**Hand-over: flame-free loop sterilizer for teaching and hospital labs**

I visited a distributor that supplies microbiology benches. Many of their labs have no gas, or work in cabinets where a burner disturbs the air. They want an electric infrared loop sterilizer: a small tube furnace on a stand, into which the user puts a wire loop by hand. Volume is 3,000 a year.

**Use**
- Loops with a 4 mm eye, and needles, on 4 mm holders, put in 130 mm deep. Sterile within 10 s, with no spatter.
- The mouth also warms the rims of culture tubes of 12 to 16 mm.
- 750 °C or more at mid-bore, ready within 15 minutes from cold.
- Off, standby and full heat, chosen with one finger. Standby takes 30 W at most on average. Lamps show "warming" and "ready".

**Supply**
- 110 V ±10%, 60 Hz, never above 200 W.
- Their cords end in an IEC 60320 C13 plug, so the unit needs a C14 inlet.

**Size and handling**
- Within 200 × 150 × 200 mm without the cord, and 1.5 kg at most.
- A 3 N sideways push at the mouth must not tip it. Pressing the switch must not slide it on a dry bench.
- People lean on the head when it is cold: 30 N down at either end, with the base held, must bend nothing.

**Safety and care**
- Base and switch below 60 °C in a 25 °C lab. They would also like the outside of the hot part below 70 °C.
- If the control fails, the heating must stop by itself.
- Stand and outer metal of the head earthed, 0.1 Ω at most to the inlet's earth pin.
- Wiped cold with water or 70% ethanol. Drips must stay out of the electrics.
- The heating element must be exchangeable with hand tools, without soldering.

Processes and suppliers are open.

## Design

## What the brief comes down to

The tool needs a hot, deep, narrow space that keeps its residue inside. Everything outside that space is about keeping 825 °C away from a plastic base and from fingers. I set full heat at 825 °C, which leaves 75 °C over the target at mid-bore, and standby at 400 °C.

The mechanical cases are small: 3 N sideways at the mouth, a finger on the switch, and 30 N on either end of the head.

## Where the heat sits and how the head stands

| Choice | Taken | Rejected, and why |
|---|---|---|
| Heating | wire wound outside a closed ceramic tube | bare wire lining the bore: a metal loop could touch live mains |
| Head position | mouth 15° up, towards the user | upright: the 49 mm base and 164 mm head make 213 mm, over the 200 allowed. Level: nothing keeps loose ash from the mouth |
| Outside of the head | perforated guard, 8 mm of air, insulated can | blanket out to the guard: roughly 200 °C at the skin (0.12 W/m·K in the blanket, 12 W/m²·K to the room) |
| Carrying the head | one thin stem | head set into the base: a guard at about 110 °C would touch plastic |

The stem leans back 15°, which alone would put the head's middle 20 mm behind the base's centre. The head therefore sits 13.5 mm forward on the stem, and its middle ends 7 mm behind the centre.

## A bore that burns residue and insulates

The tube is 95% alumina, Ø14 × 150 mm, closed at the rear. A 4 mm loop has 5 mm all round. The mouth flares to Ø25, so a 16 mm culture tube enters it. The 1.5 mm wall separates the tool from the mains.

- **Coil:** 122 turns of 0.4 mm FeCrAl wire on the Ø17 waist. π × 17.4 × 122 = 6.67 m, at 12 Ω/m hot = 80 Ω.
- **Power:** 110²/80 = 151 W, 122 W on 99 V and 183 W on 121 V.
- **Holding loss:** the blanket fills Ø18.6 to Ø41. With 0.12 W/m·K, 2π × 0.12 × 0.15 × 500 / ln(41/18.6) = 72 W. Even 99 V leaves 50 W in reserve.

The tube is held only by fibre, because fired sizes scatter by 1 to 2% and alumina is brittle. Its lip bears on a soft gasket and its closed end on a soft pad.

## Letting hot parts grow

The can round the blanket is at about 325 °C. It is fixed at the front cap and free at the rear. From support to rear end it grows 147 × 17×10⁻⁶ × 300 = 0.75 mm, and the rear cap leaves 1.5 mm. Can and caps meet only through 4 mm toes.

The guard has 154 holes of Ø5, so room air rises past the can.

## Keeping heat out of the base

The stem is stainless tube, Ø19 × 1, about 47 mm long. With 65 K along it, it passes 15 × 57×10⁻⁶ × 65 / 0.047 = 1.2 W. Aluminium would pass about ten times that. The leads run inside it, through grommets.

For 30 N on the rear end's top edge, 94 mm behind the stem's foot, the moment is 2.8 N·m. The tube's section modulus is 242 mm³, so the stress is 12 MPa. The flange pivots on its edge, 17.5 mm from the screws: 30 × (94 − 17.5)/17.5 = 131 N, or 66 N on each of two brass inserts. A silicone seal under the flange keeps drips from entering there, but the guard's upper holes still let them in, to run round the can to the cut-out and leads.

## Staying put

The unit weighs 1.3 kg (12.7 N), its feet reach 50 mm from the centre, 55 mm at the rear, and the top edge at the mouth is 177 mm up. Pushed there, it tips at 12.7 × 50/177 = 3.6 N. Pushed backwards, with all the mass taken 7 mm behind the centre, it needs 12.7 × (55 − 7)/177 = 3.4 N. Rear feet at 50 mm would leave 3.1 N, a thin margin for a hot furnace. Without the 0.42 kg steel plate in the base, the sideways figure is 2.4 N, which fails.

A 6 N press on the switch, taken as wholly sideways, needs a friction of 6/12.7 = 0.47. Rubber on a dry bench gives about 0.6.

## Control and faults

A two-pole rocker gives standby, off and full heat. A thermocouple at the coil's middle feeds a thermostat board, which hangs under the shell. Green shows warming and red shows ready. A broken thermocouple must read high and stop the heating.

A one-shot 280 °C cut-out on the can opens the live lead. I expect 240 °C there in normal use and 395 °C if the control sticks on.

## Pieces and how they are made at 3,000 a year

| Piece | Material | Process | What it asks of the shape |
|---|---|---|---|
| Shell, bottom cover | PC-ABS V0 | injection moulding | 2.5 mm wall, draft, cored bosses; lamp holes drilled |
| Weight | mild steel S235 | laser-cut, zinc plated | holes wider than the 6 mm plate is thick |
| Guard | stainless 304, 1 mm | punched flat, rolled, seam welded | blank strip for the seam |
| Can (jacket) | stainless 304, 0.5 mm | laser-cut, rolled, seam welded | notch open to the front |
| Support, end plate, flange | stainless 304 | laser-cut | flat |
| Saddle | stainless 304, 2.5 mm | laser blank, pressed | one radius |
| Stem | stainless 304 | sawn tube | stock size, one mitre |
| Front and rear cap | aluminium 6061-T6 | turned, milled, anodised | threads left bare for earthing |
| Overlay, flange seal | PET, silicone | die-cut | flat |
| Board | FR4 | etched and soldered | mains apart from 5 V |

**Bought:** alumina tube, wire, fibre, thermocouple, cut-out, rocker, C14 inlet, 3 A fuse and holder, lamps, warning sign, grommets, inserts, clinch nuts, screws and feet.

## Order of assembly

1. Wind the tube, cement the coil and thermocouple, wrap the blanket.
2. Tack support and end plate to the empty can. Slide in pad and element, leads in the notch, then screw on the front cap over its gasket. Strap on cut-out and lead sleeve.
3. Press the nuts into the guard, slide the heater in from the front, close it with the rear cap.
4. Weld the stand, feed the leads down the stem and screw on the head.
5. Fit inserts, overlay, warning sign, lamps, seal and stand to the shell, then the wired board, rocker and inlet.
6. Fit fuse holder and weight to the cover, close the base, stick on the feet.

To change the element, open the base, unscrew the board and swing it out, loosen the heater's and the thermocouple's terminals and cut the can's earth wire at its lug. Undo the two saddle screws and both caps' radial screws, and draw the heater out. Three more screws free the front cap for a new can, complete with element, cut-out and leads. Its earth wire gets a crimped lug once it is through the stem.

## Check against the brief

| Target | Verdict |
|---|---|
| Tool 130 mm deep; rims of 12 to 16 mm | room met: 150 mm, mouth Ø25; warming of rims to be tested |
| Sterile in 10 s, no spatter | to be tested with the eye 130 mm deep |
| 750 °C at mid-bore within 15 min | to be tested; estimate 825 °C in 7 min, about 10 on 99 V |
| Three settings, two lamps | switch positions met; the board's two heats and the lamps' switching points to be tested |
| Standby 30 W | to be tested; estimate 22 W |
| 200 W at most, C14 | C14 met; 200 W to be tested: 183 W in the hot coil on 121 V, a little more from cold |
| 200 × 150 × 200 mm | met without the touch guard: 174 × 131 × 177 |
| 1.5 kg | met without the touch guard: 1.3 kg |
| 3 N at the mouth | met without the touch guard: 3.6 N sideways, 3.4 N backwards |
| No sliding | to be tested; needs friction 0.47 |
| 30 N on the head | to be tested: stem 12 MPa, but inserts and the thin guard round its nuts need proof |
| Base and switch below 60 °C | both to be tested; flange estimated near 48 °C in a 25 °C room |
| Hot part below 70 °C | **missed**: about 110 °C on the guard, 135 °C on the front cap |
| Stops on control failure | to be tested |
| Earth 0.1 Ω | to be tested |
| Wiping, drips | **missed** for drips: the touch guard must also roof over the guard's upper holes; then to be tested |
| Element change | met on the present head, changed together with its can; the touch guard will cover its screws, so it must come off with hand tools too |

**Weak spots**
- The head needs a hot-surface warning: a sign on the panel, in sight below the mouth. That cools nothing, so an outer touch guard must also cover the guard and both caps, open only at the mouth and for air. Its gap has to be worked out and tested against 70 °C, and the size, mass and tipping sums done again, as it adds height and mass.
- The bore's ends reach only about 620 to 680 °C, and a tool put in 130 mm deep has its eye about 20 mm from the closed end. If it isn't sterile there in 10 s, the coil needs closer turns at the rear.
- With the head covered, the cut-out sees about 313 °C, a thin margin over a 300 °C rating. It is therefore rated 280 °C, near the middle: (240 + 313)/2 = 277 °C. The thermostat still limits the bore. A cloth left on the head could still catch fire, so the cut-out must be tried with the touch guard on, both covered and free. Closer to the normal 240 °C it may open without a fault, which costs a new can.

The model that follows has no touch guard yet. I won't release it for production until that is put right.

design.py (build123d, millimetres) builds the pieces and their assembly, and ends with product, the parts list, where each made piece names the folder of its shop programs. Its other words: bodies: what moves as one, the first standing still; joins: how the copies of a body hold; joints: a tree, each at 0 in the pose drawn; holds_by: the pair that keeps a setting, or hand, or load; loose: taken away before the rest moves; stops: copies that meet at the end of a range; followers: pushed along until they touch; springs: their two ends; cables: drawn only; order: each copy with the way it comes from, and how far; show: about six seconds of the product at work; pushed: stays until it is moved on; in_place: wound, tied or threaded where it sits; yearly: how many are made in a year; spec: the ratings, loads, sizes and flows of such a product. Part 1 of 2:

FILE: design.py
"""Infrared loop sterilizer, 110 V 150 W: a ceramic tube furnace in a perforated guard, on a weighted base."""
from functools import cache
from math import acos, atan2, comb, cos, hypot, pi, radians, sin, sqrt, tan

from build123d import *


M3, M3_PITCH, M3_CLEAR, M3_CORE = 3, 0.5, 3.4, 2.5
LOCK_T = 0.4  # toothed washers
PILOT, BOSS_D = 2.3, 6  # for 2.9 tapping screws

# Base
FOOT_D, FOOT_H, FEET = 12, 3, [(x, y) for x in (-50, 45) for y in (-45, 45)]  # the rear pair stands farther out, against a push backwards
SEAM, TOP, HALF, CORNER = 12, 49, 65.5, 25
SIDE_ARC = 6.5  # half the angle through which each side of the base bulges
DOME = [(SEAM, HALF, CORNER), (23, 65, CORNER), (45.5, 33.5, 29), (TOP, 19, 18.5)]  # control rows: height, half width, corner
WALL, DRAFT, LIP_H, ROOT = 2.5, 1.5, 1.5, 0.7
FLOOR = FOOT_H + WALL
POD_W, POD_BACK, POD_EDGE, POD_SLOPE = 36, -58.5, 26, 27
BAY_W = 41  # room for the cord's plug
INLET_W, INLET_H, INLET_SEAT = 27, 19, FLOOR - 0.8  # body of an IEC 60320 C14 inlet, let into the floor
CASE_SCREWS = [(x, y) for x in (-30, 30) for y in (-45, 45)]
POST_D, POST_SEAT = 10.5, SEAM - WALL
FUSE_AT, FUSE_D, FUSE_FLAT, WELL_D, WELL_TOP = (-28, 21), 12, 5.3, 19, 10
WEIGHT_W, WEIGHT_T, WEIGHT_WASHER_T, WEIGHT_SCREWS = 114, 6, 1.5, [(0, -45), (0, 45)]
BOARD_X, BOARD_W, BOARD_T, BOARD_TOP = (-19, 32), 80, 1.6, 21
BOARD_SCREWS = [(x, y) for x in (-12, 12) for y in (-35, 35)]
BOARD_PADS = {"live": (22.5, 27), "high": (28.5, 30.5), "neutral": (4, 9.5), "heater": (-13.5, 11.6), "sensor": (-15, -12), "green": (28, -30), "red": (28, -24)}
HEATER_PITCH, SENSOR_PITCH = 5.08, 2.54  # screw terminals

# Panel: x runs down its slope
PANEL_SLOPE = 36.5
PANEL = Pos(41.5, 0, 33.7) * Rot(0, PANEL_SLOPE, 0)
OVAL_L, OVAL_W = 47.5, 38
FILM_T, FILM_HOLE = 0.25, 22
SIGN_L, SIGN_X = 15, -8  # the warning sign's side, and the place of its lower edge
SWITCH_X, SWITCH_HOLE, KEY_W, BEZEL_D = 8.5, 20.2, 2.2, 23  # standard keyed cut-out of a round rocker
ROCKER_R, ROCKER_UNDER, THROW = 8.5, 3, 12
SWITCH_DEPTH, TAG_L, TAG_W, TAG_T, POLE_X, POLE_Y = 12, 5, 2.8, 0.6, 3, 6.5
POLES, CHAMBER_W, CHAMBER_L, CHAMBER_DEPTH = [Pos(-POLE_X, 0), Pos(POLE_X, 0)], 4, 14.2, 11
HEEL_Y, HEEL_Z, HEEL_PLAY = 4.3, -7.8, 0.05  # the lower edges of the rocker's two legs
PLUNGER_D, PLUNGER_L, PLUNGER_STROKE = 2, 5.5, 0.5
SPRING_WIRE, SPRING_FREE, SPRING_RATE, SPRING_SEAT = 0.3, 8.5, 1.4, 2.5  # music wire, 12 active coils, as wide as the plunger
BLADE_W, BLADE_WAIST, BLADE_T, BLADE_Z, BLADE_TIP = 3.6, 2.3, 0.4, -9.6, 6
NOTCH_Y, NOTCH_FLANK, RAMP = 1, 30, 8  # the blade's notch holds O, and the ramps beyond its crests hold I and II
CREST = NOTCH_Y * tan(radians(NOTCH_FLANK))
LAMP_X, LAMP_Y, LAMP_HOLE = -3.5, 10, 3.2
LAMP_SEAT, LEG_L, LEG_PITCH = 4, 4, 2.54  # a seat behind the panel keeps each tip flush

# Stand
TILT, RISE, STEM_BACK = 15, 77, 13.5
STEM_D, PLATE_T = 19, 2.5
STEM_WALL = 1  # thin, so that the flange stays near 45 C in a 22 C room
FLANGE_D, FLANGE_SCREW_Y, FLANGE_SEAT = 35, 13.5, TOP - PLATE_T
LEDGE, INSERT_D, INSERT_L = FLANGE_SEAT - 3, 4, 6  # the flange bears on two brass inserts in blind bosses
OPENING_L, OPENING_W, SEAL_W, SEAL_T, SEAL_RECESS = 28, 14, 3, 1.5, 1.2  # the seal round the ledge's opening is squeezed 20%
STUD_X, STUD_FOOT, LUG_T, LUG_REACH, LUG_L = 10.5, 0.8, 0.8, 5.2, 8
PORT_D, GROMMET_D, GROMMET_BORE, GROMMET_LIP = 9, 11, 5.5, 2
SADDLE_L, SADDLE_ARC, SADDLE_HOLE, SADDLE_SCREWS = 35, 62, STEM_D + 0.25, (-13.5, 13.5)
CLINCH_HOLE, CLINCH_D = 4.2, 6.3  # M3 clinch nuts
STEM = Pos(0, 0, TOP) * Rot(0, -TILT, 0)

# Head: z runs along the bore to the mouth, x points down the stem
HEAD = STEM * Pos(STEM_BACK, 0, RISE) * Rot(0, 90, 0)
GUARD_D, GUARD_L, GUARD_T = 60, 154, 1
VENT_D, VENT_PITCH, VENT_COUNT, VENT_STEP = 5, 12, 11, 22.5
VENT_ROWS = [(k + 0.5) * VENT_STEP for k in range(1, 15)]  # the strip along the seam stays blank
GUARD_SEAM, RELIEF_D, RELIEF = 18, 8, 0.8  # the seam's angle, and the spigots' relief for its bead
CAP_T, MOUTH_D, EDGE, SEAM_EDGE = 5, 25, 0.5, 0.3
SPIGOT_D, SPIGOT_L, POCKET_D, REAR_POCKET = GUARD_D - 2 * GUARD_T - 0.4, 8, 44, 3
CAP_Z = GUARD_L / 2
CAP_SCREW_ANGLE, CAP_SCREW_IN = VENT_ROWS[0], 4.5  # a screw from below holds, keys and earths each cap
SUPPORT_D, SUPPORT_T, SUPPORT_GAP, SUPPORT_R, SUPPORT_ANGLES = 57, 1, 22, 25.5, (60, 180, 300)
SUPPORT_Z, CAP_TAP, CAP_DRILL = CAP_Z - SPIGOT_L - SUPPORT_T, 7, 9
TOE_W, TOE_ANGLES = 4, (35, 120, 240, 325)  # the jacket meets the caps only through narrow toes, which pass little heat

# Heater, by calculation: 825 C after 7 minutes (10 on 99 V), held on 70 W; jacket 325 C, guard 110 C, caps 135 C
BORE_D, FLARE_L = 14, 5.5
BORE_L = 150
GASKET_D, GASKET_T, GASKET_SEAT, GASKET_RECESS = 34, 2.5, 34.4, 1
TUBE_WALL, COLLAR_D, LIP_D, LIP_T, NOSE_D = 1.5, 18.6, 32, 3, 27.5
WAIST_D, NOSE_Z, LIP_Z = BORE_D + 2 * TUBE_WALL, CAP_Z + GASKET_RECESS - 0.5, CAP_Z + GASKET_RECESS - GASKET_T - LIP_T
TUBE_END = NOSE_Z - BORE_L - TUBE_WALL
PAD_T, SQUEEZE = 3.5, 0.6  # fibre is given as fitted, and drawn SQUEEZE into what it presses
JACKET_D, JACKET_T, JACKET_Z = 42, 0.5, (TUBE_END - PAD_T, CAP_Z - 1.5)  # fast at the front, free to grow at the rear
WIRE_D, COIL_PITCH, COIL_TURNS, COIL_Z, ANCHOR_W = 0.4, 1.05, 122, -3, 3
COIL_L = COIL_TURNS * COIL_PITCH
WAIST_L, ANCHOR_Z = COIL_L + 2 * ANCHOR_W + 2, [COIL_Z + end * (COIL_L + ANCHOR_W) / 2 for end in (-1, 1)]
COIL_WIRE = pi * (WAIST_D + WIRE_D) * COIL_TURNS / 1000  # metres
VOLTS, COIL_OHMS = 110, round(12 * COIL_WIRE)  # FeCrAl has 12 ohm a metre when hot: 80 ohm, 151 W
LEAD_D, LEAD_Z, RETURN_R = 2, ANCHOR_Z[1], 14.5
PROBE_D, PROBE_L = 3, 58
PROBE_R = (COLLAR_D + PROBE_D) / 2
BUSH_BORE, BUSH_HEAD, BUSH_T, BUSH_GROOVE = 6.5, 11, 1.5, 1.3  # its groove takes the jacket's curved wall
BAND_W, BAND_T, HELD_W, HELD_H, HELD_L = 4.6, 0.25, 8, 4, 16  # steel ties, and the size of what each holds
CUTOUT = Rot(0, 0, -35) * Pos(0, 0, 52)  # the jacket has 240 C here; over 310 C if the head is covered, 395 C if the control sticks
SLEEVE = Pos(0, 0, 22)
LOOP_L, LOOP_SHAFT, LOOP_TIP, LOOP_DEPTH = 200, 4, -65, 150  # the user's tool


# ---------------------------------------------------------------- shapes that several pieces share
def plan(half, corner):
    """A square with bulged sides and round corners."""
    a = radians(SIDE_ARC)
    c = (half - corner) / (1 + tan(a / 2))
    x, y, d = c + corner * cos(a), c + corner * sin(a), c + corner / sqrt(2)
    quarter = [Edge.make_three_point_arc((x, -y), (half, 0), (x, y)), Edge.make_three_point_arc((x, y), (d, d), (y, x))]
    return Face(Wire([edge.rotate(Axis.Z, 90 * k) for k in range(4) for edge in quarter]))


def dome_row(t):
    return [sum(comb(3, i) * t**i * (1 - t) ** (3 - i) * row[k] for i, row in enumerate(DOME)) for k in range(3)]


@cache
def dome(inset=0):
    with BuildPart() as p:
        for k in range(9):
            (z, half, corner), (z1, half1, _) = dome_row(k / 8), dome_row(k / 8 + 0.001)
            lean = atan2(half - half1, z1 - z) if k else 0
            with BuildSketch(Plane.XY.offset(z - inset * sin(lean))):
                add(plan(half - inset * cos(lean), corner - inset * cos(lean)))
        loft()
    return p.part


def pod(inset=0):
    """The hood over the mains inlet."""
    with BuildPart() as p:
        with BuildSketch(Plane.XY.offset(SEAM)), Locations((POD_BACK + 10, 0)):
            Rectangle(30, POD_W - 2 * inset)
        extrude(amount=TOP, taper=DRAFT)
        split(bisect_by=Plane(Pos(POD_BACK, 0, POD_EDGE) * Rot(0, -POD_SLOPE, 0)).offset(-inset), keep=Keep.BOTTOM)
    return p.part


def bay(grow, height):
    """The notch behind the inlet, from the seam up or down."""
    with BuildPart() as p:
        with BuildSketch(Plane.XY.offset(SEAM)), Locations((POD_BACK - 10, 0)):
            RectangleRounded(20 + 2 * grow, BAY_W + 2 * grow, 1.5 + grow)
        extrude(amount=height, taper=-1)
    return p.part


def band(inset, height, draft=DRAFT):
    """The base's outline, from the seam up or down."""
    with BuildPart() as p:
        with BuildSketch(Plane.XY.offset(SEAM)):
            add(plan(HALF - inset, CORNER - inset))
        extrude(amount=height, taper=draft)
        add(bay(inset, 2 * height), mode=Mode.SUBTRACT)
    return p.part


def window(z, height):
    """Half of the inlet's seat: shell and cover close round it."""
    with BuildPart() as p:
        with BuildSketch(Plane.XY.offset(z)), Locations((POD_BACK + 7.5, 0)):
            Rectangle(21, INLET_W + 0.2)
        extrude(amount=height, taper=-1)
    return p.part


def oval_dish(grow, depth):
    """The panel's recess, flared so that it leaves the mould."""
    with BuildPart() as p:
        for z, long, wide in ((-depth, 0, 0), (7 - depth, 5.6, 1.2)):
            with BuildSketch(Plane(PANEL).offset(z)):
                Ellipse(OVAL_L / 2 + grow + long, OVAL_W / 2 + grow + wide)
        loft()
    return p.part


def switch_hole():
    with BuildSketch() as s, Locations((SWITCH_X, 0)):
        Circle(SWITCH_HOLE / 2)
        with Locations((-SWITCH_HOLE / 2, 0)):
            Rectangle(1.6, KEY_W)
    return s.sketch


def opening(grow):
    """The way through the ledge under the flange, for the leads and earth studs."""
    return SlotOverall(OPENING_L + 2 * grow, OPENING_W + 2 * grow, mode=Mode.PRIVATE)


def fuse_section(grow):
    """The fuse holder's thread, with the flat that keeps it from turning."""
    with BuildSketch() as s:
        Circle(FUSE_D / 2 + grow)
        split(bisect_by=Plane.YZ.offset(FUSE_FLAT + grow), keep=Keep.BOTTOM)
    return s.sketch


def turned(*profile):
    """A round piece about z, from its (radius, z) outline."""
    with BuildPart() as p:
        with BuildSketch(Plane.XZ):
            with BuildLine():
                Polyline(*profile, close=True)
            make_face()
        revolve(axis=Axis.Z)
    return p.part


def ring(outer, inner, z0, z1):
    return turned((inner / 2, z0), (outer / 2, z0), (outer / 2, z1), (inner / 2, z1))


def radial(angle, z, radius):
    """A place on a tube about z, facing outward."""
    return Rot(0, 0, angle) * Pos(radius, 0, z) * Rot(0, 90, 0)


SUPPORT_SCREWS = [(SUPPORT_R * cos(radians(a)), SUPPORT_R * sin(radians(a))) for a in SUPPORT_ANGLES]
FLANGE_SCREWS = [Pos(0, y, FLANGE_SEAT) for y in (-FLANGE_SCREW_Y, FLANGE_SCREW_Y)]
LAMPS = [PANEL * Pos(LAMP_X, y) for y in (-LAMP_Y, LAMP_Y)]
UP, DOWN = (Align.CENTER, Align.CENTER, Align.MIN), (Align.CENTER, Align.CENTER, Align.MAX)


# ---------------------------------------------------------------- base
@cache
def shell_outside():
    with BuildPart() as p:
        add(dome())
        add(pod())
        add(bay(0, 20), mode=Mode.SUBTRACT)
        add(oval_dish(0.15, 0), mode=Mode.SUBTRACT)
        with BuildSketch(Plane.XY.offset(FLANGE_SEAT)):
            Circle(FLANGE_D / 2 + 0.25)
        extrude(amount=2 * PLATE_T, taper=-DRAFT, mode=Mode.SUBTRACT)
        with BuildSketch(Plane.XY.offset(FLANGE_SEAT - SEAL_RECESS)):
            add(opening(SEAL_W + 0.2))
        extrude(amount=SEAL_RECESS, taper=-DRAFT, mode=Mode.SUBTRACT)
        with Locations(*FLANGE_SCREWS):
            Hole(INSERT_D / 2, INSERT_L + 1)
    return p.part


@cache
def shell_room():
    """The hollow under the shell"""
    with BuildPart() as p:
        add(dome(WALL))
        add(pod(WALL))
        add(bay(WALL, 20), mode=Mode.SUBTRACT)
        add(band(WALL / 2, LIP_H + 0.2, 5))
        add(window(INLET_SEAT + INLET_H + 0.2, SEAM - INLET_SEAT - INLET_H - 0.2))
        add(bay(0, 20), mode=Mode.SUBTRACT)
        add(oval_dish(1, WALL), mode=Mode.SUBTRACT)
        with Locations(*[lamp * Pos(0, 0, -LAMP_SEAT) for lamp in LAMPS]):
            Cone(2.6, 4.2, 2, align=UP, mode=Mode.SUBTRACT)
        # Ledge under the flange, and its bosses for the inserts
        with BuildSketch(Plane.XY.offset(LEDGE)):
            Circle(FLANGE_D / 2 + 1)
        extrude(amount=TOP - LEDGE, taper=-30, mode=Mode.SUBTRACT)
        with Locations(*FLANGE_SCREWS):
            Cone(INSERT_D - 0.2, INSERT_D, INSERT_L + 2.5, align=DOWN, mode=Mode.SUBTRACT)
        with BuildSketch(Plane.XY.offset(FLANGE_SEAT - SEAL_RECESS)):
            add(opening(0))
        extrude(amount=-3, taper=-DRAFT)
        # Bosses for the cover and the board, cored nearly to the wall
        for places, z, depth in ((CASE_SCREWS, SEAM, 18), (BOARD_SCREWS, BOARD_TOP, 18.5)):
            with Locations(*[(x, y, z) for x, y in places]):
                Cone(BOSS_D / 2, BOSS_D / 2 + 0.3, 30, align=UP, mode=Mode.SUBTRACT)
            fillet([e for e in p.edges(Select.LAST) if e.geom_type == GeomType.BSPLINE], ROOT)
            with Locations(*[(x, y, z) for x, y in places]):
                Cone(PILOT / 2 + 0.05, PILOT / 2 - 0.12, depth, align=UP)
    return p.part


def make_shell():
    with BuildPart() as p:
        add(shell_outside())
        add(shell_room(), mode=Mode.SUBTRACT)
        with BuildSketch(Plane(PANEL)):
            add(switch_hole())
        extrude(amount=WALL + 1, both=True, mode=Mode.SUBTRACT)
        with Locations(*LAMPS):
            Hole(LAMP_HOLE / 2, LAMP_SEAT + 1)
    return p.part


@cache
def cover_outside():
    with BuildPart() as p:
        add(band(0, FOOT_H - SEAM))
        fillet(p.faces().sort_by(Axis.Z)[0].edges(), 1)
        # Rims round the feet; wells for the screw heads and the fuse holder's cap
        with Locations(*FEET):
            add(ring(FOOT_D + 3, FOOT_D + 0.6, FOOT_H - 0.6, FOOT_H))
        with Locations(*[(x, y, FOOT_H) for x, y in CASE_SCREWS]):
            Cone(3.4, 3.2, POST_SEAT - FOOT_H, align=UP, mode=Mode.SUBTRACT)
        with Locations((*FUSE_AT, FOOT_H)):
            Cone(WELL_D / 2 + 0.2, WELL_D / 2, WELL_TOP - FOOT_H, align=UP, mode=Mode.SUBTRACT)
    return p.part


def make_cover():
    with BuildPart() as room:
        add(band(WALL, FLOOR - SEAM))
        for places, d, height in ((CASE_SCREWS, POST_D, SEAM - FLOOR), ([FUSE_AT], WELL_D + 4, SEAM - FLOOR), (WEIGHT_SCREWS, BOSS_D + 0.3, WEIGHT_T - 0.5)):
            with Locations(*[(x, y, FLOOR) for x, y in places]):
                Cone(d / 2, d / 2 - 0.15, height, align=UP, mode=Mode.SUBTRACT)
        fillet(room.faces().sort_by(Axis.Z)[0].edges(), ROOT)
    with BuildPart() as p:
        add(cover_outside())
        add(band(WALL / 2 + 0.15, LIP_H, 5))
        add([room.part, band(WALL, LIP_H, 0), window(INLET_SEAT, 10)], mode=Mode.SUBTRACT)
        with Locations(*[(x, y, SEAM) for x, y in CASE_SCREWS]):
            Hole(M3_CLEAR / 2, WALL)
        with BuildSketch(Plane.XY.offset(WELL_TOP)), Locations(FUSE_AT):
            add(fuse_section(0.1))
        extrude(amount=WALL, taper=-1, mode=Mode.SUBTRACT)
        with Locations(*[(x, y, FLOOR + WEIGHT_T) for x, y in WEIGHT_SCREWS]):
            Cone(PILOT / 2 - 0.07, PILOT / 2 + 0.05, 7, align=DOWN, mode=Mode.SUBTRACT)
    return p.part


def make_weight():
    """Cut away 5 mm or more round the live terminals of inlet, fuse holder and rocker"""
    with BuildPart() as p:
        with BuildSketch() as s:
            RectangleRounded(WEIGHT_W, WEIGHT_W, 14)
            with Locations((WEIGHT_W / 2, 0)):
                Rectangle(62, 34, mode=Mode.SUBTRACT)
            with Locations((-WEIGHT_W / 2, 6.5)):
                Rectangle(83, 53, mode=Mode.SUBTRACT)
            fillet([v for v in s.vertices() if abs(v.Y) < 40], 4)
            with Locations(*CASE_SCREWS):
                Circle(POST_D / 2 + ROOT + 0.3, mode=Mode.SUBTRACT)
            with Locations(*WEIGHT_SCREWS):
                Circle(BOSS_D / 2 + ROOT + 0.3, mode=Mode.SUBTRACT)
        extrude(amount=WEIGHT_T)
    return p.part


def make_overlay():
    with BuildPart() as p:
        with BuildSketch():
            Ellipse(OVAL_L / 2, OVAL_W / 2)
            with Locations((LAMP_X, -LAMP_Y), (LAMP_X, LAMP_Y)):
                Circle(LAMP_HOLE / 2, mode=Mode.SUBTRACT)
            with Locations((SWITCH_X, 0)):
                Circle(FILM_HOLE / 2, mode=Mode.SUBTRACT)
        extrude(amount=FILM_T)
    return p.part


def make_board():
    """Isolated 5 V supply, thermostat and lamp drive"""
    with BuildPart() as p:
        with BuildSketch():
            with Locations((sum(BOARD_X) / 2, 0)):
                Rectangle(BOARD_X[1] - BOARD_X[0], BOARD_W)
            with Locations(*BOARD_SCREWS):
                Circle(1.6, mode=Mode.SUBTRACT)
        extrude(amount=BOARD_T)
    return p.part


def make_seal():
    """Keeps what runs down the stem out of the base"""
    with BuildPart() as p:
        with BuildSketch():
            add(opening(SEAL_W))
            add(opening(0), mode=Mode.SUBTRACT)
        extrude(amount=SEAL_T)
    return p.part


# ---------------------------------------------------------------- stand
def make_flange():
    with BuildPart() as p:
        Cylinder(FLANGE_D / 2, PLATE_T, align=UP)
        Hole(PORT_D / 2)
        with Locations((0, -FLANGE_SCREW_Y), (0, FLANGE_SCREW_Y)):
            Hole(M3_CLEAR / 2)
    return p.part


STEM_L = RISE - GUARD_D / 2 - 0.4


def make_stem():
    with BuildPart() as p:
        add(ring(STEM_D, STEM_D - 2 * STEM_WALL, -STEM_D, STEM_L))
        split(bisect_by=Plane(Rot(0, TILT, 0)), keep=Keep.TOP)
    return p.part


def make_saddle():
    with BuildPart() as p:
        with BuildSketch(Plane.XZ.rotated((0, 0, -SADDLE_ARC / 2))), Locations(((GUARD_D + PLATE_T) / 2, 0)):
            Rectangle(PLATE_T, SADDLE_L)
        revolve(axis=Axis.Z, revolution_arc=SADDLE_ARC)
        with Locations(radial(0, 0, GUARD_D / 2)):
            Hole(SADDLE_HOLE / 2, 5)
        with Locations(*[radial(0, z, GUARD_D / 2) for z in SADDLE_SCREWS]):
            Hole(M3_CLEAR / 2, 5)
    return p.part


# ---------------------------------------------------------------- head
CLINCH_Z, CAP_SCREW_Z = [z - STEM_BACK for z in SADDLE_SCREWS], [end * (CAP_Z - CAP_SCREW_IN) for end in (1, -1)]


def make_guard():
    along = [(k - (VENT_COUNT - 1) / 2) * VENT_PITCH for k in range(VENT_COUNT)]
    with BuildPart() as p:
        add(ring(GUARD_D, GUARD_D - 2 * GUARD_T, -CAP_Z, CAP_Z))
        for d, angles, places in ((VENT_D, VENT_ROWS, along), (PORT_D, [0], [-STEM_BACK]), (CLINCH_HOLE, [0], CLINCH_Z), (M3_CLEAR, [CAP_SCREW_ANGLE], CAP_SCREW_Z)):
            with Locations(*[radial(a, z, GUARD_D / 2) for a in angles for z in places]):
                Hole(d / 2, 3)
    return p.part


def cap_blank(hand, *floor):
    """z = 0 is the shoulder that meets the guard; floor is the bottom of the pocket, and hand is -1 at the rear."""
    r, s = GUARD_D / 2, SPIGOT_D / 2
    with BuildPart() as p:
        add(turned((0, CAP_T), (r - EDGE, CAP_T), (r, CAP_T - EDGE), (r, SEAM_EDGE), (r - SEAM_EDGE, 0), (s, 0), (s, EDGE - SPIGOT_L),
                   (s - EDGE, -SPIGOT_L), (POCKET_D / 2, -SPIGOT_L), *floor))
        with PolarLocations(s - RELIEF + RELIEF_D / 2, 1, hand * GUARD_SEAM):
            Cylinder(RELIEF_D / 2, SPIGOT_L, align=DOWN, mode=Mode.SUBTRACT)
        with Locations(radial(hand * CAP_SCREW_ANGLE, -CAP_SCREW_IN, s)):
            Hole(M3 / 2, SPIGOT_L)
    return p.part


def make_front_cap():
    with BuildPart() as p:
        add(cap_blank(1, (POCKET_D / 2, 0), (GASKET_SEAT / 2, 0), (GASKET_SEAT / 2, GASKET_RECESS), (0, GASKET_RECESS)))
        with Locations((0, 0, CAP_T)):
            CounterSinkHole(MOUTH_D / 2, MOUTH_D / 2 + EDGE, counter_sink_angle=90)
        with Locations(*[(x, y, -SPIGOT_L) for x, y in SUPPORT_SCREWS]):
            Cylinder(M3 / 2, CAP_TAP, align=UP, mode=Mode.SUBTRACT)
            Cylinder(M3_CORE / 2, CAP_DRILL, align=UP, mode=Mode.SUBTRACT)
    return p.part


def make_rear_cap():
    """The jacket's end plate slides in its pocket"""
    return cap_blank(-1, (POCKET_D / 2, REAR_POCKET), (0, REAR_POCKET))


def make_support():
    """Holds the jacket to the front cap; open below, where the lead bush slides in"""
    with BuildPart() as p:
        with BuildSketch():
            Circle(SUPPORT_D / 2)
            Circle(POCKET_D / 2 + 0.5, mode=Mode.SUBTRACT)
            with Locations(*[Rot(0, 0, a) * Pos(POCKET_D / 2, 0) for a in TOE_ANGLES]):
                Rectangle(4, TOE_W)
            Circle(JACKET_D / 2 + 0.05, mode=Mode.SUBTRACT)
            with Locations((SUPPORT_R, 0)):
                Rectangle(SUPPORT_R, SUPPORT_GAP, mode=Mode.SUBTRACT)
            with Locations(*SUPPORT_SCREWS):
                Circle(M3_CLEAR / 2, mode=Mode.SUBTRACT)
        extrude(amount=SUPPORT_T)
    return p.part


def make_end_plate():
    """Closes the jacket behind the pad; its toes centre it in the rear cap"""
    with BuildPart() as p:
        with BuildSketch():
            Circle(JACKET_D / 2)
            with Locations(*[Rot(0, 0, a) * Pos(JACKET_D / 2, 0) for a in TOE_ANGLES]):
                Rectangle(4, TOE_W)
            Circle(POCKET_D / 2 - 0.2, mode=Mode.INTERSECT)
        extrude(amount=SUPPORT_T)
    return p.part


def make_jacket():
    """The can round the insulation. The element slides in and out at the front, its leads in the notch"""
    with BuildPart() as p:
        add(ring(JACKET_D, JACKET_D - 2 * JACKET_T, *JACKET_Z))
        with BuildSketch(Plane.YZ), Locations((0, JACKET_Z[1])):
            SlotCenterToCenter(2 * (JACKET_Z[1] - LEAD_Z), PORT_D, rotation=90)
        extrude(amount=JACKET_D, mode=Mode.SUBTRACT)
    return p.part


# ---------------------------------------------------------------- bought
def make_heater_tube():
    """Fired alumina with a closed end. Its nose hides the gasket; the helical groove that spaces the wire on its waist is drawn plain"""
    bore, waist, collar, front, rear = BORE_D / 2, WAIST_D / 2, COLLAR_D / 2, COIL_Z + WAIST_L / 2, COIL_Z - WAIST_L / 2
    return turned((MOUTH_D / 2, NOSE_Z), (NOSE_D / 2, NOSE_Z), (NOSE_D / 2, LIP_Z + LIP_T), (LIP_D / 2, LIP_Z + LIP_T), (LIP_D / 2, LIP_Z), (collar + 1, LIP_Z),
                  (collar, LIP_Z - 1), (collar, front), (waist, front), (waist, rear), (collar, rear), (collar, TUBE_END), (0, TUBE_END),
                  (0, NOSE_Z - BORE_L), (bore, NOSE_Z - BORE_L), (bore, NOSE_Z - FLARE_L))


def winding(length):
    """Wire or ribbon, wound taut on the tube's waist; the coil's turns are drawn as their envelope"""
    return ring(WAIST_D + 2 * WIRE_D, WAIST_D, -length / 2, length / 2)


def make_cement():
    """It fills the waist, between the turns too; drawn only over them"""
    with BuildPart() as p:
        add(ring(COLLAR_D, WAIST_D + 2 * WIRE_D, COIL_Z - WAIST_L / 2, COIL_Z + WAIST_L / 2))
        with Locations(*[radial(0, z, COLLAR_D / 2) for z in ANCHOR_Z]):
            Hole(ANCHOR_W / 2, 1)
    return p.part


def make_insulation():
    """Blanket that fills the jacket, centres the tube and presses its lip on the gasket; the leads and the probe lie between its turns"""
    with BuildPart() as p:
        add(ring(JACKET_D - 2 * JACKET_T + SQUEEZE, COLLAR_D - SQUEEZE, TUBE_END, LIP_Z + SQUEEZE))
        for r, start in ((PROBE_R, COIL_Z), (RETURN_R, ANCHOR_Z[0])):
            with Locations((r, 0, start)):
                Cylinder(PROBE_D / 2, LEAD_Z - start, align=UP, mode=Mode.SUBTRACT)
        for d, r, z in ((ANCHOR_W, RETURN_R + 1, ANCHOR_Z[0]), (BUSH_BORE, JACKET_D, LEAD_Z)):
            with Locations(radial(0, z, r)):
                Cylinder(d / 2, r, align=DOWN, mode=Mode.SUBTRACT)
        with Locations((JACKET_D / 2, 0, LEAD_Z - BUSH_HEAD / 2)):
            Box(2 * (BUSH_GROOVE + BUSH_T), BUSH_HEAD, JACKET_D, align=UP, mode=Mode.SUBTRACT)
    return p.part


def spool(bore, waist, rim, groove, lip):
    """A bush or grommet that keeps the leads off the edge of a port; z = 0 is the top of its groove"""
    with BuildPart() as p:
        add(ring(rim, bore, -groove - lip, lip))
        add(ring(rim, waist, -groove, 0), mode=Mode.SUBTRACT)
    return p.part


def make_band():
    """Steel tie, drawn tight round the jacket and what lies on it"""
    with BuildPart() as p:
        with BuildSketch():
            for t, mode in ((BAND_T, Mode.ADD), (0, Mode.SUBTRACT)):
                r, x, y = JACKET_D / 2 + t, JACKET_D / 2 + HELD_H + t, HELD_W / 2 + t
                a = atan2(y, x) + acos(r / hypot(x, y))
                Circle(r, mode=mode)
                Polygon((r * cos(a), -r * sin(a)), (x, -y), (x, y), (r * cos(a), r * sin(a)), align=None, mode=mode)
        extrude(amount=BAND_W / 2, both=True)
    return p.part


def make_sleeve():
    """Pads the leads where the band grips them, so that no pull reaches the element"""
    with BuildPart() as p:
        with BuildSketch():
            SlotOverall(HELD_W, HELD_H, rotation=90)
            SlotOverall(3 * LEAD_D, LEAD_D, rotation=90, mode=Mode.SUBTRACT)
        extrude(amount=HELD_L / 2, both=True)
    return p.part


ROCKED, TIPPED = Rot(-THROW, 0, 0), Pos(0, 0, BLADE_Z) * Rot(BLADE_TIP, 0, 0)  # rocker and blades at II
WING = (TIPPED.inverse() * ROCKED * Pos(0, -HEEL_Y - HEEL_PLAY, HEEL_Z - HEEL_PLAY)).position  # the top of a blade's wing, under the leading heel
# The centre of a plunger's nose, as it rests on the ramp
PLUNGER_Z = Plane(ROCKED.inverse() * TIPPED * Pos(0, -NOTCH_Y, CREST) * Rot(RAMP, 0, 0)).offset(PLUNGER_D / 2).intersect(Axis.Z).Z
SPRING_L = SPRING_SEAT - (PLUNGER_Z - PLUNGER_D / 2 + PLUNGER_L)


def make_switch():
    """Housing of the round rocker: bezel, key, snap wings and two rows of terminals."""
    body, grip = SWITCH_HOLE / 2 - 0.15, -WALL - FILM_T
    stop = ROCKER_UNDER * cos(radians(THROW)) + sqrt(ROCKER_R**2 - ROCKER_UNDER**2) * sin(radians(THROW))
    contact = (TIPPED * Pos(0, -POLE_Y, WING.Z - BLADE_T)).position.Z
    with BuildPart() as p:
        add(turned((0, -SWITCH_DEPTH), (body, -SWITCH_DEPTH), (body, 0), (BEZEL_D / 2, 0), (BEZEL_D / 2, 0.6), (9.6, 2), (ROCKER_R + 0.1, 2), (ROCKER_R + 0.1, -stop), (0, -stop)))
        with Locations((-body, 0)):
            Box(1.4, KEY_W - 0.3, 6, align=DOWN)
        with BuildSketch(Plane.YZ):
            Polygon((-body - 0.6, grip), (1 - body, grip - 7), (body - 1, grip - 7), (body + 0.6, grip), (body - 1, grip), (body - 1, grip - 4), (1 - body, grip - 4), (1 - body, grip), align=None)
        extrude(amount=2, both=True)
        # A chamber for each pole: its middle terminal ends in a fork that carries the blade, the outer two in contacts
        with Locations(*POLES):
            with Locations((0, 0, -stop)):
                Box(CHAMBER_W, CHAMBER_L, CHAMBER_DEPTH - stop, align=DOWN, mode=Mode.SUBTRACT)
            for y, top in ((-POLE_Y, contact), (0, BLADE_Z), (POLE_Y, contact)):
                with Locations((0, y, top)):
                    Box(TAG_W, TAG_T, top + SWITCH_DEPTH + TAG_L, align=DOWN)
            with Locations((0, 0, BLADE_Z - BLADE_T)):
                Box(CHAMBER_W, TAG_T, 2)
                Box(BLADE_WAIST + 0.1, TAG_T, 1, align=UP, mode=Mode.SUBTRACT)
        Cylinder(1.05, 2 * ROCKER_R + 2, rotation=(0, 90, 0), mode=Mode.SUBTRACT)
    return p.part


def make_rocker():
    with BuildPart() as p:
        Sphere(ROCKER_R)
        split(bisect_by=Plane.XY.offset(-ROCKER_UNDER), keep=Keep.TOP)
        with Locations((0, 0, 3.9 + 28)):
            Cylinder(28, BEZEL_D, rotation=(0, 90, 0), mode=Mode.SUBTRACT)
        fillet(p.faces().filter_by(GeomType.CYLINDER).edges(), 0.4)
        Cylinder(1, 2 * ROCKER_R + 1.6, rotation=(0, 90, 0))
        # A leg for each pole, bored for its spring and plunger
        with Locations(*[pole * Pos(0, 0, HEEL_Z) for pole in POLES]):
            Box(BLADE_W, 2 * HEEL_Y, -HEEL_Z, align=UP)
            Cylinder(PLUNGER_D / 2 + 0.05, SPRING_SEAT - HEEL_Z, align=UP, mode=Mode.SUBTRACT)
    return p.part


def make_plunger():
    """z = 0 is the centre of its round nose"""
    with BuildPart() as p:
        Sphere(PLUNGER_D / 2, arc_size2=0, align=DOWN)
        Cylinder(PLUNGER_D / 2, PLUNGER_L - PLUNGER_D / 2, align=UP)
    return p.part


def make_blade():
    """Greased see-saw contact. The rocker's heels keep it level at O by its wings; at I and II the plunger tips it onto a contact"""
    foot = (2 * NOTCH_Y, CREST - NOTCH_Y * tan(radians(RAMP)))
    with BuildPart() as p:
        with BuildSketch(Plane.YZ):
            with BuildLine():
                Polyline((0, 0), (NOTCH_Y, CREST), foot)
                wing = ThreePointArc(foot, (HEEL_Y + HEEL_PLAY, HEEL_Z - HEEL_PLAY - BLADE_Z), (-WING.Y, WING.Z))
                Line(wing @ 1, (POLE_Y, WING.Z))
                mirror(about=Plane.YZ)
                offset(amount=BLADE_T, side=Side.RIGHT)
            make_face()
        extrude(amount=BLADE_W / 2, both=True)
        with GridLocations(BLADE_WAIST + 1, 0, 2, 1):
            Box(1, TAG_T + 0.15, 2, mode=Mode.SUBTRACT)
    return p.part


def make_sign():
    """Hot-surface warning; its tip points up the panel"""
    with BuildPart() as p:
        with BuildSketch() as s:
            Polygon((SIGN_X - SIGN_L * sqrt(3) / 2, 0), (SIGN_X, -SIGN_L / 2), (SIGN_X, SIGN_L / 2), align=None)
            fillet(s.vertices(), 1)
        extrude(amount=FILM_T)
    return p.part


def make_lamp():
    """3 mm LED with cropped legs; z = 0 is the face of its flange that meets the seat."""
    with BuildPart() as p:
        add(turned((0, -1), (1.9, -1), (1.9, 0), (1.5, 0), (1.5, 4.2), (0, 4.2)))
        fillet(p.edges().sort_by(Axis.Z)[-1], 1.4)
        with Locations((0, 0, -1)), GridLocations(0, LEG_PITCH, 1, 2):
            Box(0.5, 0.5, LEG_L, align=DOWN)
    return p.part


def make_inlet():
    """IEC 60320 C14, grooved to slide into a split housing: pins 4 x 2, 14 apart, earth 4 off and longer"""
    with BuildPart() as p:
        Box(INLET_H, INLET_W, 17, align=DOWN)
        Box(22, 30.5, 1.5, align=UP)
        with Locations((0, 0, -WALL - 0.3)):
            Box(INLET_H - 2, INLET_W + 2.6, 1.5, align=DOWN)
        with BuildSketch(Plane.XY.offset(1.5)) as s:
            Rectangle(16.3, 24.3)
            chamfer(s.vertices().group_by(Axis.X)[-1], 4.5)
        extrude(amount=-16.5, mode=Mode.SUBTRACT)
        for x, y, length in ((-2, -7, 12), (-2, 7, 12), (2, 0, 15)):
            with Locations((x, y, -15)):
                Box(4, 2, length, align=UP)
                Box(4.8, 0.8, 8, align=DOWN)
    return p.part


def make_fuse_holder():
    """For a 5 x 20 fuse, opened from underneath with a screwdriver"""
    with BuildPart() as p:
        add(turned((0, -6), (6.5, -6), (6.5, -2), (7.5, -2), (7.5, 0), (5, 0), (5, 21), (0, 21)))
        extrude(fuse_section(0), amount=8)
        with Locations((0, 0, -6)):
            Box(9, 1.2, 3, mode=Mode.SUBTRACT)
        with Locations((0, 0, 21), (0, -5, 12)):
            Box(2.8, 0.6, 4, align=UP)
    return p.part


def make_lug():
    """Ring terminal for an M3 stud, its barrel bent square"""
    with BuildPart() as p:
        with BuildSketch():
            Circle(3)
            Rectangle(2.5, LUG_REACH, align=(Align.CENTER, Align.MIN))
            Circle(1.6, mode=Mode.SUBTRACT)
        extrude(amount=LUG_T)
        with Locations((0, LUG_REACH)):
            Cylinder(1.5, LUG_L, align=UP)
    return p.part


def make_loop():
    """Inoculating loop: Ø4 eye, nichrome wire, steel shaft, insulated grip."""
    with BuildPart() as p:
        add(turned((0, 3.6), (0.3, 3.6), (0.3, 60), (1, 60), (LOOP_SHAFT / 2, 64), (LOOP_SHAFT / 2, 152), (2.5, 153), (2.5, LOOP_L), (0, LOOP_L)))
        with Locations((0, 0, 2)):
            Torus(1.7, 0.25, rotation=(90, 0, 0))
    return p.part


def make_screw(d, length, head_d, head_h, edge, socket=0):
    with BuildPart() as p:
        Cylinder(head_d / 2, head_h, align=UP)
        fillet(p.edges().sort_by(Axis.Z)[-1], edge)
        Cylinder(d / 2, length, align=DOWN)
        with BuildSketch(Plane.XY.offset(head_h)):
            if socket:
                RegularPolygon(socket / 2, 6, major_radius=False)
            else:
                Rectangle(3, 0.7)
                Rectangle(0.7, 3)
        extrude(amount=-0.6 * head_h, mode=Mode.SUBTRACT)
    return p.part


def make_nut(d, flats, height):
    with BuildPart() as p:
        with BuildSketch():
            RegularPolygon(flats / 2, 6, major_radius=False)
            Circle(d / 2, mode=Mode.SUBTRACT)
        extrude(amount=height)
    return p.part


FLIP = Rot(180, 0, 0)
SWITCH = PANEL * Pos(SWITCH_X, 0, FILM_T)
INLET = Pos(POD_BACK, 0, INLET_SEAT + INLET_H / 2) * Rot(0, -90, 0)
STUDS = [Rot(0, 0, a) * Pos(-STUD_X, 0, FLANGE_SEAT - STUD_FOOT) * FLIP * Rot(0, 0, -30) for a in (0, 180)]  # the face of each stud's foot
CLINCH_SEAT = sqrt((GUARD_D / 2 - GUARD_T) ** 2 - (CLINCH_D / 2) ** 2)
CAP_SCREWS = [HEAD * radial(CAP_SCREW_ANGLE, z, GUARD_D / 2) for z in CAP_SCREW_Z]
SUPPORT_SEATS = [HEAD * Pos(x, y, SUPPORT_Z) * FLIP for x, y in SUPPORT_SCREWS]
HELD = Pos((JACKET_D + HELD_H) / 2, 0)

if __name__ == "__main__":
    lamp, lug, tie, anchor = make_lamp(), make_lug(), make_band(), winding(ANCHOR_W)
    plunger, spring, blade = make_plunger(), ring(PLUNGER_D, PLUNGER_D - 2 * SPRING_WIRE, 0, SPRING_L), make_blade()
    flange_screw, head_screw, cap_screw = make_screw(M3, 8, 5.5, 3, 0.3, 2.5), make_screw(M3, 6, 5.5, 3, 0.3, 2.5), make_screw(M3, 6, 5.7, 1.65, 1.4, 2)
    case_screw, weight_screw = make_screw(2.9, 9.5, 5.5, 2.4, 1.1), make_screw(2.9, 8, 5.5, 2.4, 1.1)
    nut, lock_washer, weight_washer = make_nut(M3, 5.5, 2.4), ring(6, 3.2, 0, LOCK_T), ring(12, 3.2, 0, WEIGHT_WASHER_T)
    insert, clinch_nut = ring(INSERT_D, M3, -INSERT_L, 0), ring(CLINCH_D, M3, 0, 1.5) + ring(CLINCH_HOLE, M3, -0.9, 0)
    stud, foot = turned((0, 0), (2.25, 0), (2.25, STUD_FOOT), (M3 / 2, STUD_FOOT), (M3 / 2, 6), (0, 6)), Cone(FOOT_D / 2 - 1, FOOT_D / 2, FOOT_H, align=DOWN)
    assembly = Compound(children=[
        Location() * make_shell(),  # Shell-1
        Location() * make_cover(),  # Bottom cover-1
        Pos(0, 0, FLOOR) * make_weight(),  # Weight-1
        *[Pos(x, y, FLOOR + WEIGHT_T) * weight_washer for x, y in WEIGHT_SCREWS],  # Weight washer
        *[Pos(x, y, FLOOR + WEIGHT_T + WEIGHT_WASHER_T) * weight_screw for x, y in WEIGHT_SCREWS],  # Weight screw
        *[Pos(x, y, POST_SEAT) * FLIP * case_screw for x, y in CASE_SCREWS],  # Case screw
        *[Pos(x, y, FOOT_H) * foot for x, y in FEET],  # Foot
        PANEL * make_overlay(),  # Overlay-1
        PANEL * Pos(0, 0, FILM_T) * make_sign(),  # Warning sign-1
        SWITCH * make_switch(),  # Switch-1
        SWITCH * ROCKED * make_rocker(),  # Rocker-1
        *[SWITCH * ROCKED * pole * Pos(0, 0, PLUNGER_Z) * plunger for pole in POLES],  # Plunger
        *[SWITCH * ROCKED * pole * Pos(0, 0, SPRING_SEAT - SPRING_L) * spring for pole in POLES],  # Plunger spring
        *[SWITCH * TIPPED * pole * blade for pole in POLES],  # Contact blade
        LAMPS[0] * Pos(0, 0, -LAMP_SEAT) * lamp,  # Green lamp-1
        LAMPS[1] * Pos(0, 0, -LAMP_SEAT) * lamp,  # Red lamp-1
        Pos(0, 0, BOARD_TOP - BOARD_T) * make_board(),  # Board-1
        *[Pos(x, y, BOARD_TOP - BOARD_T) * FLIP * case_screw for x, y in BOARD_SCREWS],  # Board screw
        INLET * make_inlet(),  # Inlet-1
        Pos(*FUSE_AT, WELL_TOP) * make_fuse_holder(),  # Fuse holder-1
        Pos(*FUSE_AT, WELL_TOP + 2) * make_nut(FUSE_D, 15, 3),  # Fuse holder nut-1
        *[place * insert for place in FLANGE_SCREWS],  # Insert
        Pos(0, 0, FLANGE_SEAT - SEAL_RECESS) * make_seal(),  # Flange seal-1
        Pos(0, 0, FLANGE_SEAT) * make_flange(),  # Flange-1
        STEM * make_stem(),  # Stem-1
        HEAD * Pos(0, 0, -STEM_BACK) * make_saddle(),  # Saddle-1
        *[place * Pos(0, 0, PLATE_T) * flange_screw for place in FLANGE_SCREWS],  # Flange screw
        *[place * Pos(0, 0, -STUD_FOOT) * stud for place in STUDS],  # Earth stud
        *[place * lug for place in STUDS],  # Earth lug
        *[place * lock_washer for place in [stud * Pos(0, 0, LUG_T) for stud in STUDS] + SUPPORT_SEATS + CAP_SCREWS],  # Toothed washer
        *[place * Pos(0, 0, LUG_T + LOCK_T) * nut for place in STUDS],  # Stud nut
        Pos(0, 0, TOP) * spool(GROMMET_BORE, PORT_D, GROMMET_D, PLATE_T, GROMMET_LIP),  # Flange grommet-1
        HEAD * radial(0, -STEM_BACK, GUARD_D / 2) * spool(GROMMET_BORE, PORT_D, GROMMET_D, 1.5, GROMMET_LIP),  # Guard grommet-1
        HEAD * make_guard(),  # Guard-1
        *[HEAD * radial(0, z, CLINCH_SEAT) * FLIP * clinch_nut for z in CLINCH_Z],  # Clinch nut
        *[HEAD * radial(0, z, GUARD_D / 2 + PLATE_T) * head_screw for z in CLINCH_Z],  # Saddle screw

        HEAD * Pos(0, 0, CAP_Z) * make_front_cap(),  # Front cap-1
        HEAD * FLIP * Pos(0, 0, CAP_Z) * make_rear_cap(),  # Rear cap-1
        *[place * Pos(0, 0, LOCK_T) * cap_screw for place in CAP_SCREWS],  # Cap screw
        HEAD * Pos(0, 0, SUPPORT_Z) * make_support(),  # Support-1
        *[place * Pos(0, 0, LOCK_T) * head_screw for place in SUPPORT_SEATS],  # Support screw
        HEAD * make_jacket(),  # Jacket-1
        HEAD * Pos(0, 0, JACKET_Z[0] - SUPPORT_T) * make_end_plate(),  # End plate-1
        HEAD * Pos(0, 0, LIP_Z + LIP_T) * ring(GASKET_D, NOSE_D - SQUEEZE, -SQUEEZE, GASKET_T),  # Mouth gasket-1
        HEAD * make_heater_tube(),  # Heater tube-1
        HEAD * Pos(0, 0, COIL_Z) * winding(COIL_L),  # Heater coil-1
        *[HEAD * Pos(0, 0, z) * anchor for z in ANCHOR_Z],  # Coil anchor
        HEAD * make_cement(),  # Cement-1
        HEAD * Pos(PROBE_R, 0, COIL_Z) * Cylinder(PROBE_D / 2, PROBE_L, align=UP),  # Thermocouple-1
        HEAD * make_insulation(),  # Insulation-1
        HEAD * Pos(0, 0, JACKET_Z[0]) * Cylinder(JACKET_D / 2 - JACKET_T, PAD_T + SQUEEZE, align=UP),  # End pad-1
        HEAD * radial(0, LEAD_Z, JACKET_D / 2) * spool(BUSH_BORE, PORT_D - 0.5, BUSH_HEAD, BUSH_GROOVE, BUSH_T),  # Lead bush-1
        HEAD * CUTOUT * HELD * Box(HELD_H, HELD_W, HELD_L),  # Cut-out-1
        HEAD * SLEEVE * HELD * make_sleeve(),  # Lead sleeve-1
        *[HEAD * place * tie for place in (CUTOUT, SLEEVE)],  # Band
        HEAD * Pos((BORE_D - LOOP_SHAFT) / 2, 0, LOOP_TIP) * make_loop(),  # Inoculating loop-1
    ])


def at(place, x=0, y=0, z=0):
    return [round(v, 2) for v in (place * Pos(x, y, z)).position]


def way(place, x=0, y=0, z=1):
    return [round(v, 4) for v in (place * Pos(x, y, z)).position - place.position]


def pad(name, x=0, y=0, z=-BOARD_T):
    return [BOARD_PADS[name][0] + x, BOARD_PADS[name][1] + y, BOARD_TOP + z]


def tag(pole, side):
    return at(SWITCH, pole * POLE_X, side * POLE_Y, -SWITCH_DEPTH - TAG_L)


def wire(colour, *points, d=1.8):
    """Runs through the points, at each heading from the one before to the one after."""
    ahead = [(Vector(points[min(k + 1, len(points) - 1)]) - Vector(points[max(k - 1, 0)])).normalized() for k in range(len(points))]
    return {"d": d, "finish": colour, "through": [["frame", list(p), list(v)] for p, v in zip(points, ahead)]}


def in_head(*points):
    return [at(HEAD, *point) for point in points]


def through_sleeve(y):
    return in_head(*[(HELD.position.X, y, SLEEVE.position.Z + end * (HELD_L / 2 + 2)) for end in (1, -1)])


def down_stem(x, y):
    """From under the jacket through both grommets."""
    return [*in_head((23.2, y, 4 - STEM_BACK - x), (27, y, -STEM_BACK - x), (34, y, -STEM_BACK - x)), [-1.5 - x, y, TOP + 8], [-x, y, TOP + 2], [-x, y, TOP - 6]]


def to_terminal(name, y, mouth):
    """Over the terminal, in a loop that lets the board hang out of the base."""
    return [pad(name, 2, y, 17), pad(name, -mouth - 4, y, 15), pad(name, -mouth - 6, y, 6), pad(name, -mouth, y, 2.5), pad(name, 0, y, 1)]


def lamp_wire(lamp, name, leg, *between):
    return wire("grey rubber", at(lamp, 0, leg * LEG_PITCH / 2, -LAMP_SEAT - 1 - LEG_L), *[[x, y, z + leg * 0.6] for x, y, z in between], pad(name, 0, leg * LEG_PITCH / 2, 0), d=1)


def made(folder, material, finish, **more):
    return {"folder": folder, "material": material, "finish": finish, **more}


def bought(name, finish, material, grams, **more):
    return {"bought": name, "finish": finish, "material": material, "grams": grams, **more}


def stainless(name):
    return {"bought": name, "material": "stainless steel 304", "finish": "stainless steel"}


def thread(male, d, pitch, z0, z1):
    return [{"male": male, "d": d, "pitch": pitch, "from": [0, 0, z0], "to": [0, 0, z1]}]


def copies(name, count, first=1):
    return [f"{name}-{first + k}" for k in range(count)]


def put(names, direction, travel):
    return {"put": names, "from": direction, "travel": travel}


FRONT, REAR, ABOVE, BELOW, OUT = way(HEAD), way(HEAD, z=-1), [0, 0, 1], [0, 0, -1], way(PANEL)
STEEL = "stainless steel 304"
ROCKER = f"round rocker switch 23 mm, two poles, on-off-on, 250 V 6 A, operating force 5 N, plunger springs {SPRING_RATE} N/mm, free length {SPRING_FREE} mm"
POLE_NUMBERS = range(1, len(POLES) + 1)
HOT_WIRE = "white fabric"  # nickel wire in mica and glass braid, for 500 C; beaded inside the jacket and drawn in one finish
SHEATH_END = [-8, -10, 38]
CLICK_ON = [(0, 0), (0.05, 5.1), (0.3, 4.3), (0.5, 1.2), (0.75, -1.9), (0.95, -2.2), (1, 0)]  # share of a throw, newtons: out of the notch, down the ramp
CLICK_OFF = [(0, 0), (0.05, 5.5), (0.25, 4.8), (0.5, 1.1), (0.7, -1.4), (0.95, -2.1), (1, 0)]  # up the ramp, into the notch
LOOP_GRIP = {"grip": "Inoculating loop-1", "at": at(HEAD, (BORE_D - LOOP_SHAFT) / 2, 0, LOOP_TIP + LOOP_L), "hold": "Bottom cover-1",
             "by": [["Inoculating loop-1", "Heater tube-1"]], "source": "worked"}


def press(act, start, end, side):
    return {"act": act, "joint": "rocker", "from": start, "to": end, "grip": "Rocker-1", "at": at(SWITCH * ROCKED, 0, 6 * side, 4.5), "hold": "Bottom cover-1",
            "by": [*copies("Plunger spring", 2), *[[f"Plunger-{k}", f"Contact blade-{k}"] for k in POLE_NUMBERS]],
            "curve": [[round(start + (end - start) * t, 1), force] for t, force in (CLICK_ON if start == THROW else CLICK_OFF)], "source": "worked"}


product = {
    "name": "Infrared loop sterilizer",
    "yearly": 3000,
    "pieces": {
        "Shell": made("shell", "PC-ABS V0", "#ececec plastic"),
        "Bottom cover": made("cover", "PC-ABS V0", "#434d57 plastic"),
        "Weight": made("weight", "mild steel S235", "zinc steel"),
        "Overlay": made("overlay", "PET", "#4a545e plastic"),
        "Board": made("board", "FR4", "green plastic"),
        "Flange": made("flange", STEEL, "stainless steel"),
        "Stem": made("stem", STEEL, "stainless steel"),
        "Saddle": made("saddle", STEEL, "stainless steel"),
        "Flange seal": made("seal", "silicone", "#ececec rubber"),
        "Guard": made("guard", STEEL, "stainless steel"),
        "Front cap": made("front_cap", "aluminium 6061-T6", "aluminium"),
        "Rear cap": made("rear_cap", "aluminium 6061-T6", "aluminium"),
        "Support": made("support", STEEL, "stainless steel"),
        "End plate": made("end_plate", STEEL, "stainless steel"),
        "Jacket": made("jacket", STEEL, "stainless steel"),
        "Heater tube": bought("fired 95% alumina ceramic tube, 14 x 150, flared, grooved, closed end", "#efc3b8 ceramic", "ceramic", 50),
        "Heater coil": bought(f"FeCrAl heating wire {WIRE_D} mm, {COIL_WIRE:.1f} m: {COIL_OHMS} ohm, {VOLTS} V 150 W", "stainless steel", "FeCrAl steel", 6),
        "Coil anchor": bought("FeCrAl ribbon 3 x 0.4, drawn tight round the tube and spot-welded", "stainless steel", "FeCrAl steel", 0.5, flexible=True),
        "Cement": bought("refractory potting cement, 1400 C", "#d8d4c8 ceramic", "ceramic", 10),
        "Thermocouple": bought("type K thermocouple, mineral-insulated 1.5 mm, insulated junction, tip in a closed alumina sleeve 3 x 58", "white ceramic", "ceramic", 4),
        "Insulation": bought("needled ceramic fibre blanket 1260 C, 128 kg/m3, two turns of 7 mm, cut 5 mm long", "white felt", "ceramic felt", 25),
        "End pad": bought("needled ceramic fibre disc 41 x 6, 1260 C", "white felt", "ceramic felt", 1),
        "Mouth gasket": bought("ceramic fibre washer 34 x 27 x 3, 1260 C", "#d9c4b8 felt", "ceramic felt", 0.2),
        "Lead bush": bought("grooved steatite bush for a 9 mm slot", "white ceramic", "ceramic", 0.6),
        "Cut-out": bought("thermal cut-out 280 C, 250 V 5 A, one-shot, in a ceramic case", "white ceramic", "ceramic", 2),
        "Lead sleeve": bought("braided glass fibre sleeving, 550 C", "white fabric", "glass fabric", 0.3),
        "Band": bought("stainless steel cable tie 4.6 x 0.25 x 200", "stainless steel", STEEL, 1.5, flexible=True),
        "Guard grommet": bought("silicone grommet for a 9 mm hole, groove 1.5, 200 C", "white rubber", "silicone", 0.5),
        "Flange grommet": bought("silicone grommet for a 9 mm hole, groove 2.5, 200 C", "white rubber", "silicone", 0.5),
        "Switch": bought(ROCKER, "black plastic", "PA6", 4),
        "Rocker": bought(ROCKER, "black plastic", "PA6", 1),
        "Plunger": bought(ROCKER, "brass", "brass C360", 0.14),
        "Plunger spring": bought(ROCKER, "steel", "spring steel", 0.04),
        "Contact blade": bought(ROCKER, "silver", "brass C260", 0.2),
        "Green lamp": bought("green LED 3 mm on sleeved leads", "#2f8f3a plastic", "epoxy", 0.2),
        "Red lamp": bought("red LED 3 mm on sleeved leads", "#b02a30 plastic", "epoxy", 0.2),
        "Warning sign": bought("hot-surface warning sign ISO 7010 W017, 15 mm, self-adhesive laminated polyester", "#f2c200 plastic", "PET", 0.04),
        "Inlet": bought("mains inlet IEC 60320 C14, slide-in, 250 V 10 A", "black plastic", "PA6", 8),
        "Fuse holder": bought("panel fuse holder with fuse 5 x 20, 250 V 3 A", "black plastic", "bakelite", 6, threads=thread(True, FUSE_D, 1, 0, 8)),
        "Fuse holder nut": bought("plastic panel nut M12x1", "black plastic", "PA6", 0.4, threads=thread(False, FUSE_D, 1, 0, 3)),
        "Earth lug": bought("crimp ring terminal M3", "tin", "copper", 0.6),
        "Earth stud": bought("weld stud M3x6 ISO 13918", "stainless steel", STEEL, 0.4, threads=thread(True, M3, M3_PITCH, STUD_FOOT, 6)),
        "Toothed washer": bought("toothed lock washer DIN 6798 A3.2", "stainless steel", STEEL, 0.06),
        "Stud nut": stainless("ISO4032 M3"),
        "Flange screw": stainless("ISO4762 M3x8"),
        "Insert": {"bought": "INSERT M3x6"},
        "Saddle screw": stainless("ISO4762 M3x6"),
        "Clinch nut": stainless("CLINCH M3") | {"material": "stainless steel 420"},  # the hardened kind, sold for stainless sheet
        "Support screw": stainless("ISO4762 M3x6"),
        "Cap screw": stainless("ISO7380 M3x6"),
        "Case screw": stainless("TAPPING 2.9x9.5"),
        "Board screw": stainless("TAPPING 2.9x9.5"),
        "Weight screw": stainless("TAPPING 2.9x8"),
        "Weight washer": bought("penny washer 3.2 x 12 x 1.5", "stainless steel", STEEL, 1.2),
        "Foot": {"bought": "FOOT 12x3"},
        "Inoculating loop": bought("inoculating loop 4 mm in its holder", "stainless steel", STEEL, 16, prop=True),
    },
    "bodies": {"frame": ["Shell-1"], "rocker": ["Rocker-1", *copies("Plunger spring", 2)], "loop": ["Inoculating loop-1"],
               **{f"blade {k}": [f"Contact blade-{k}"] for k in POLE_NUMBERS}, **{f"plunger {k}": [f"Plunger-{k}"] for k in POLE_NUMBERS}},
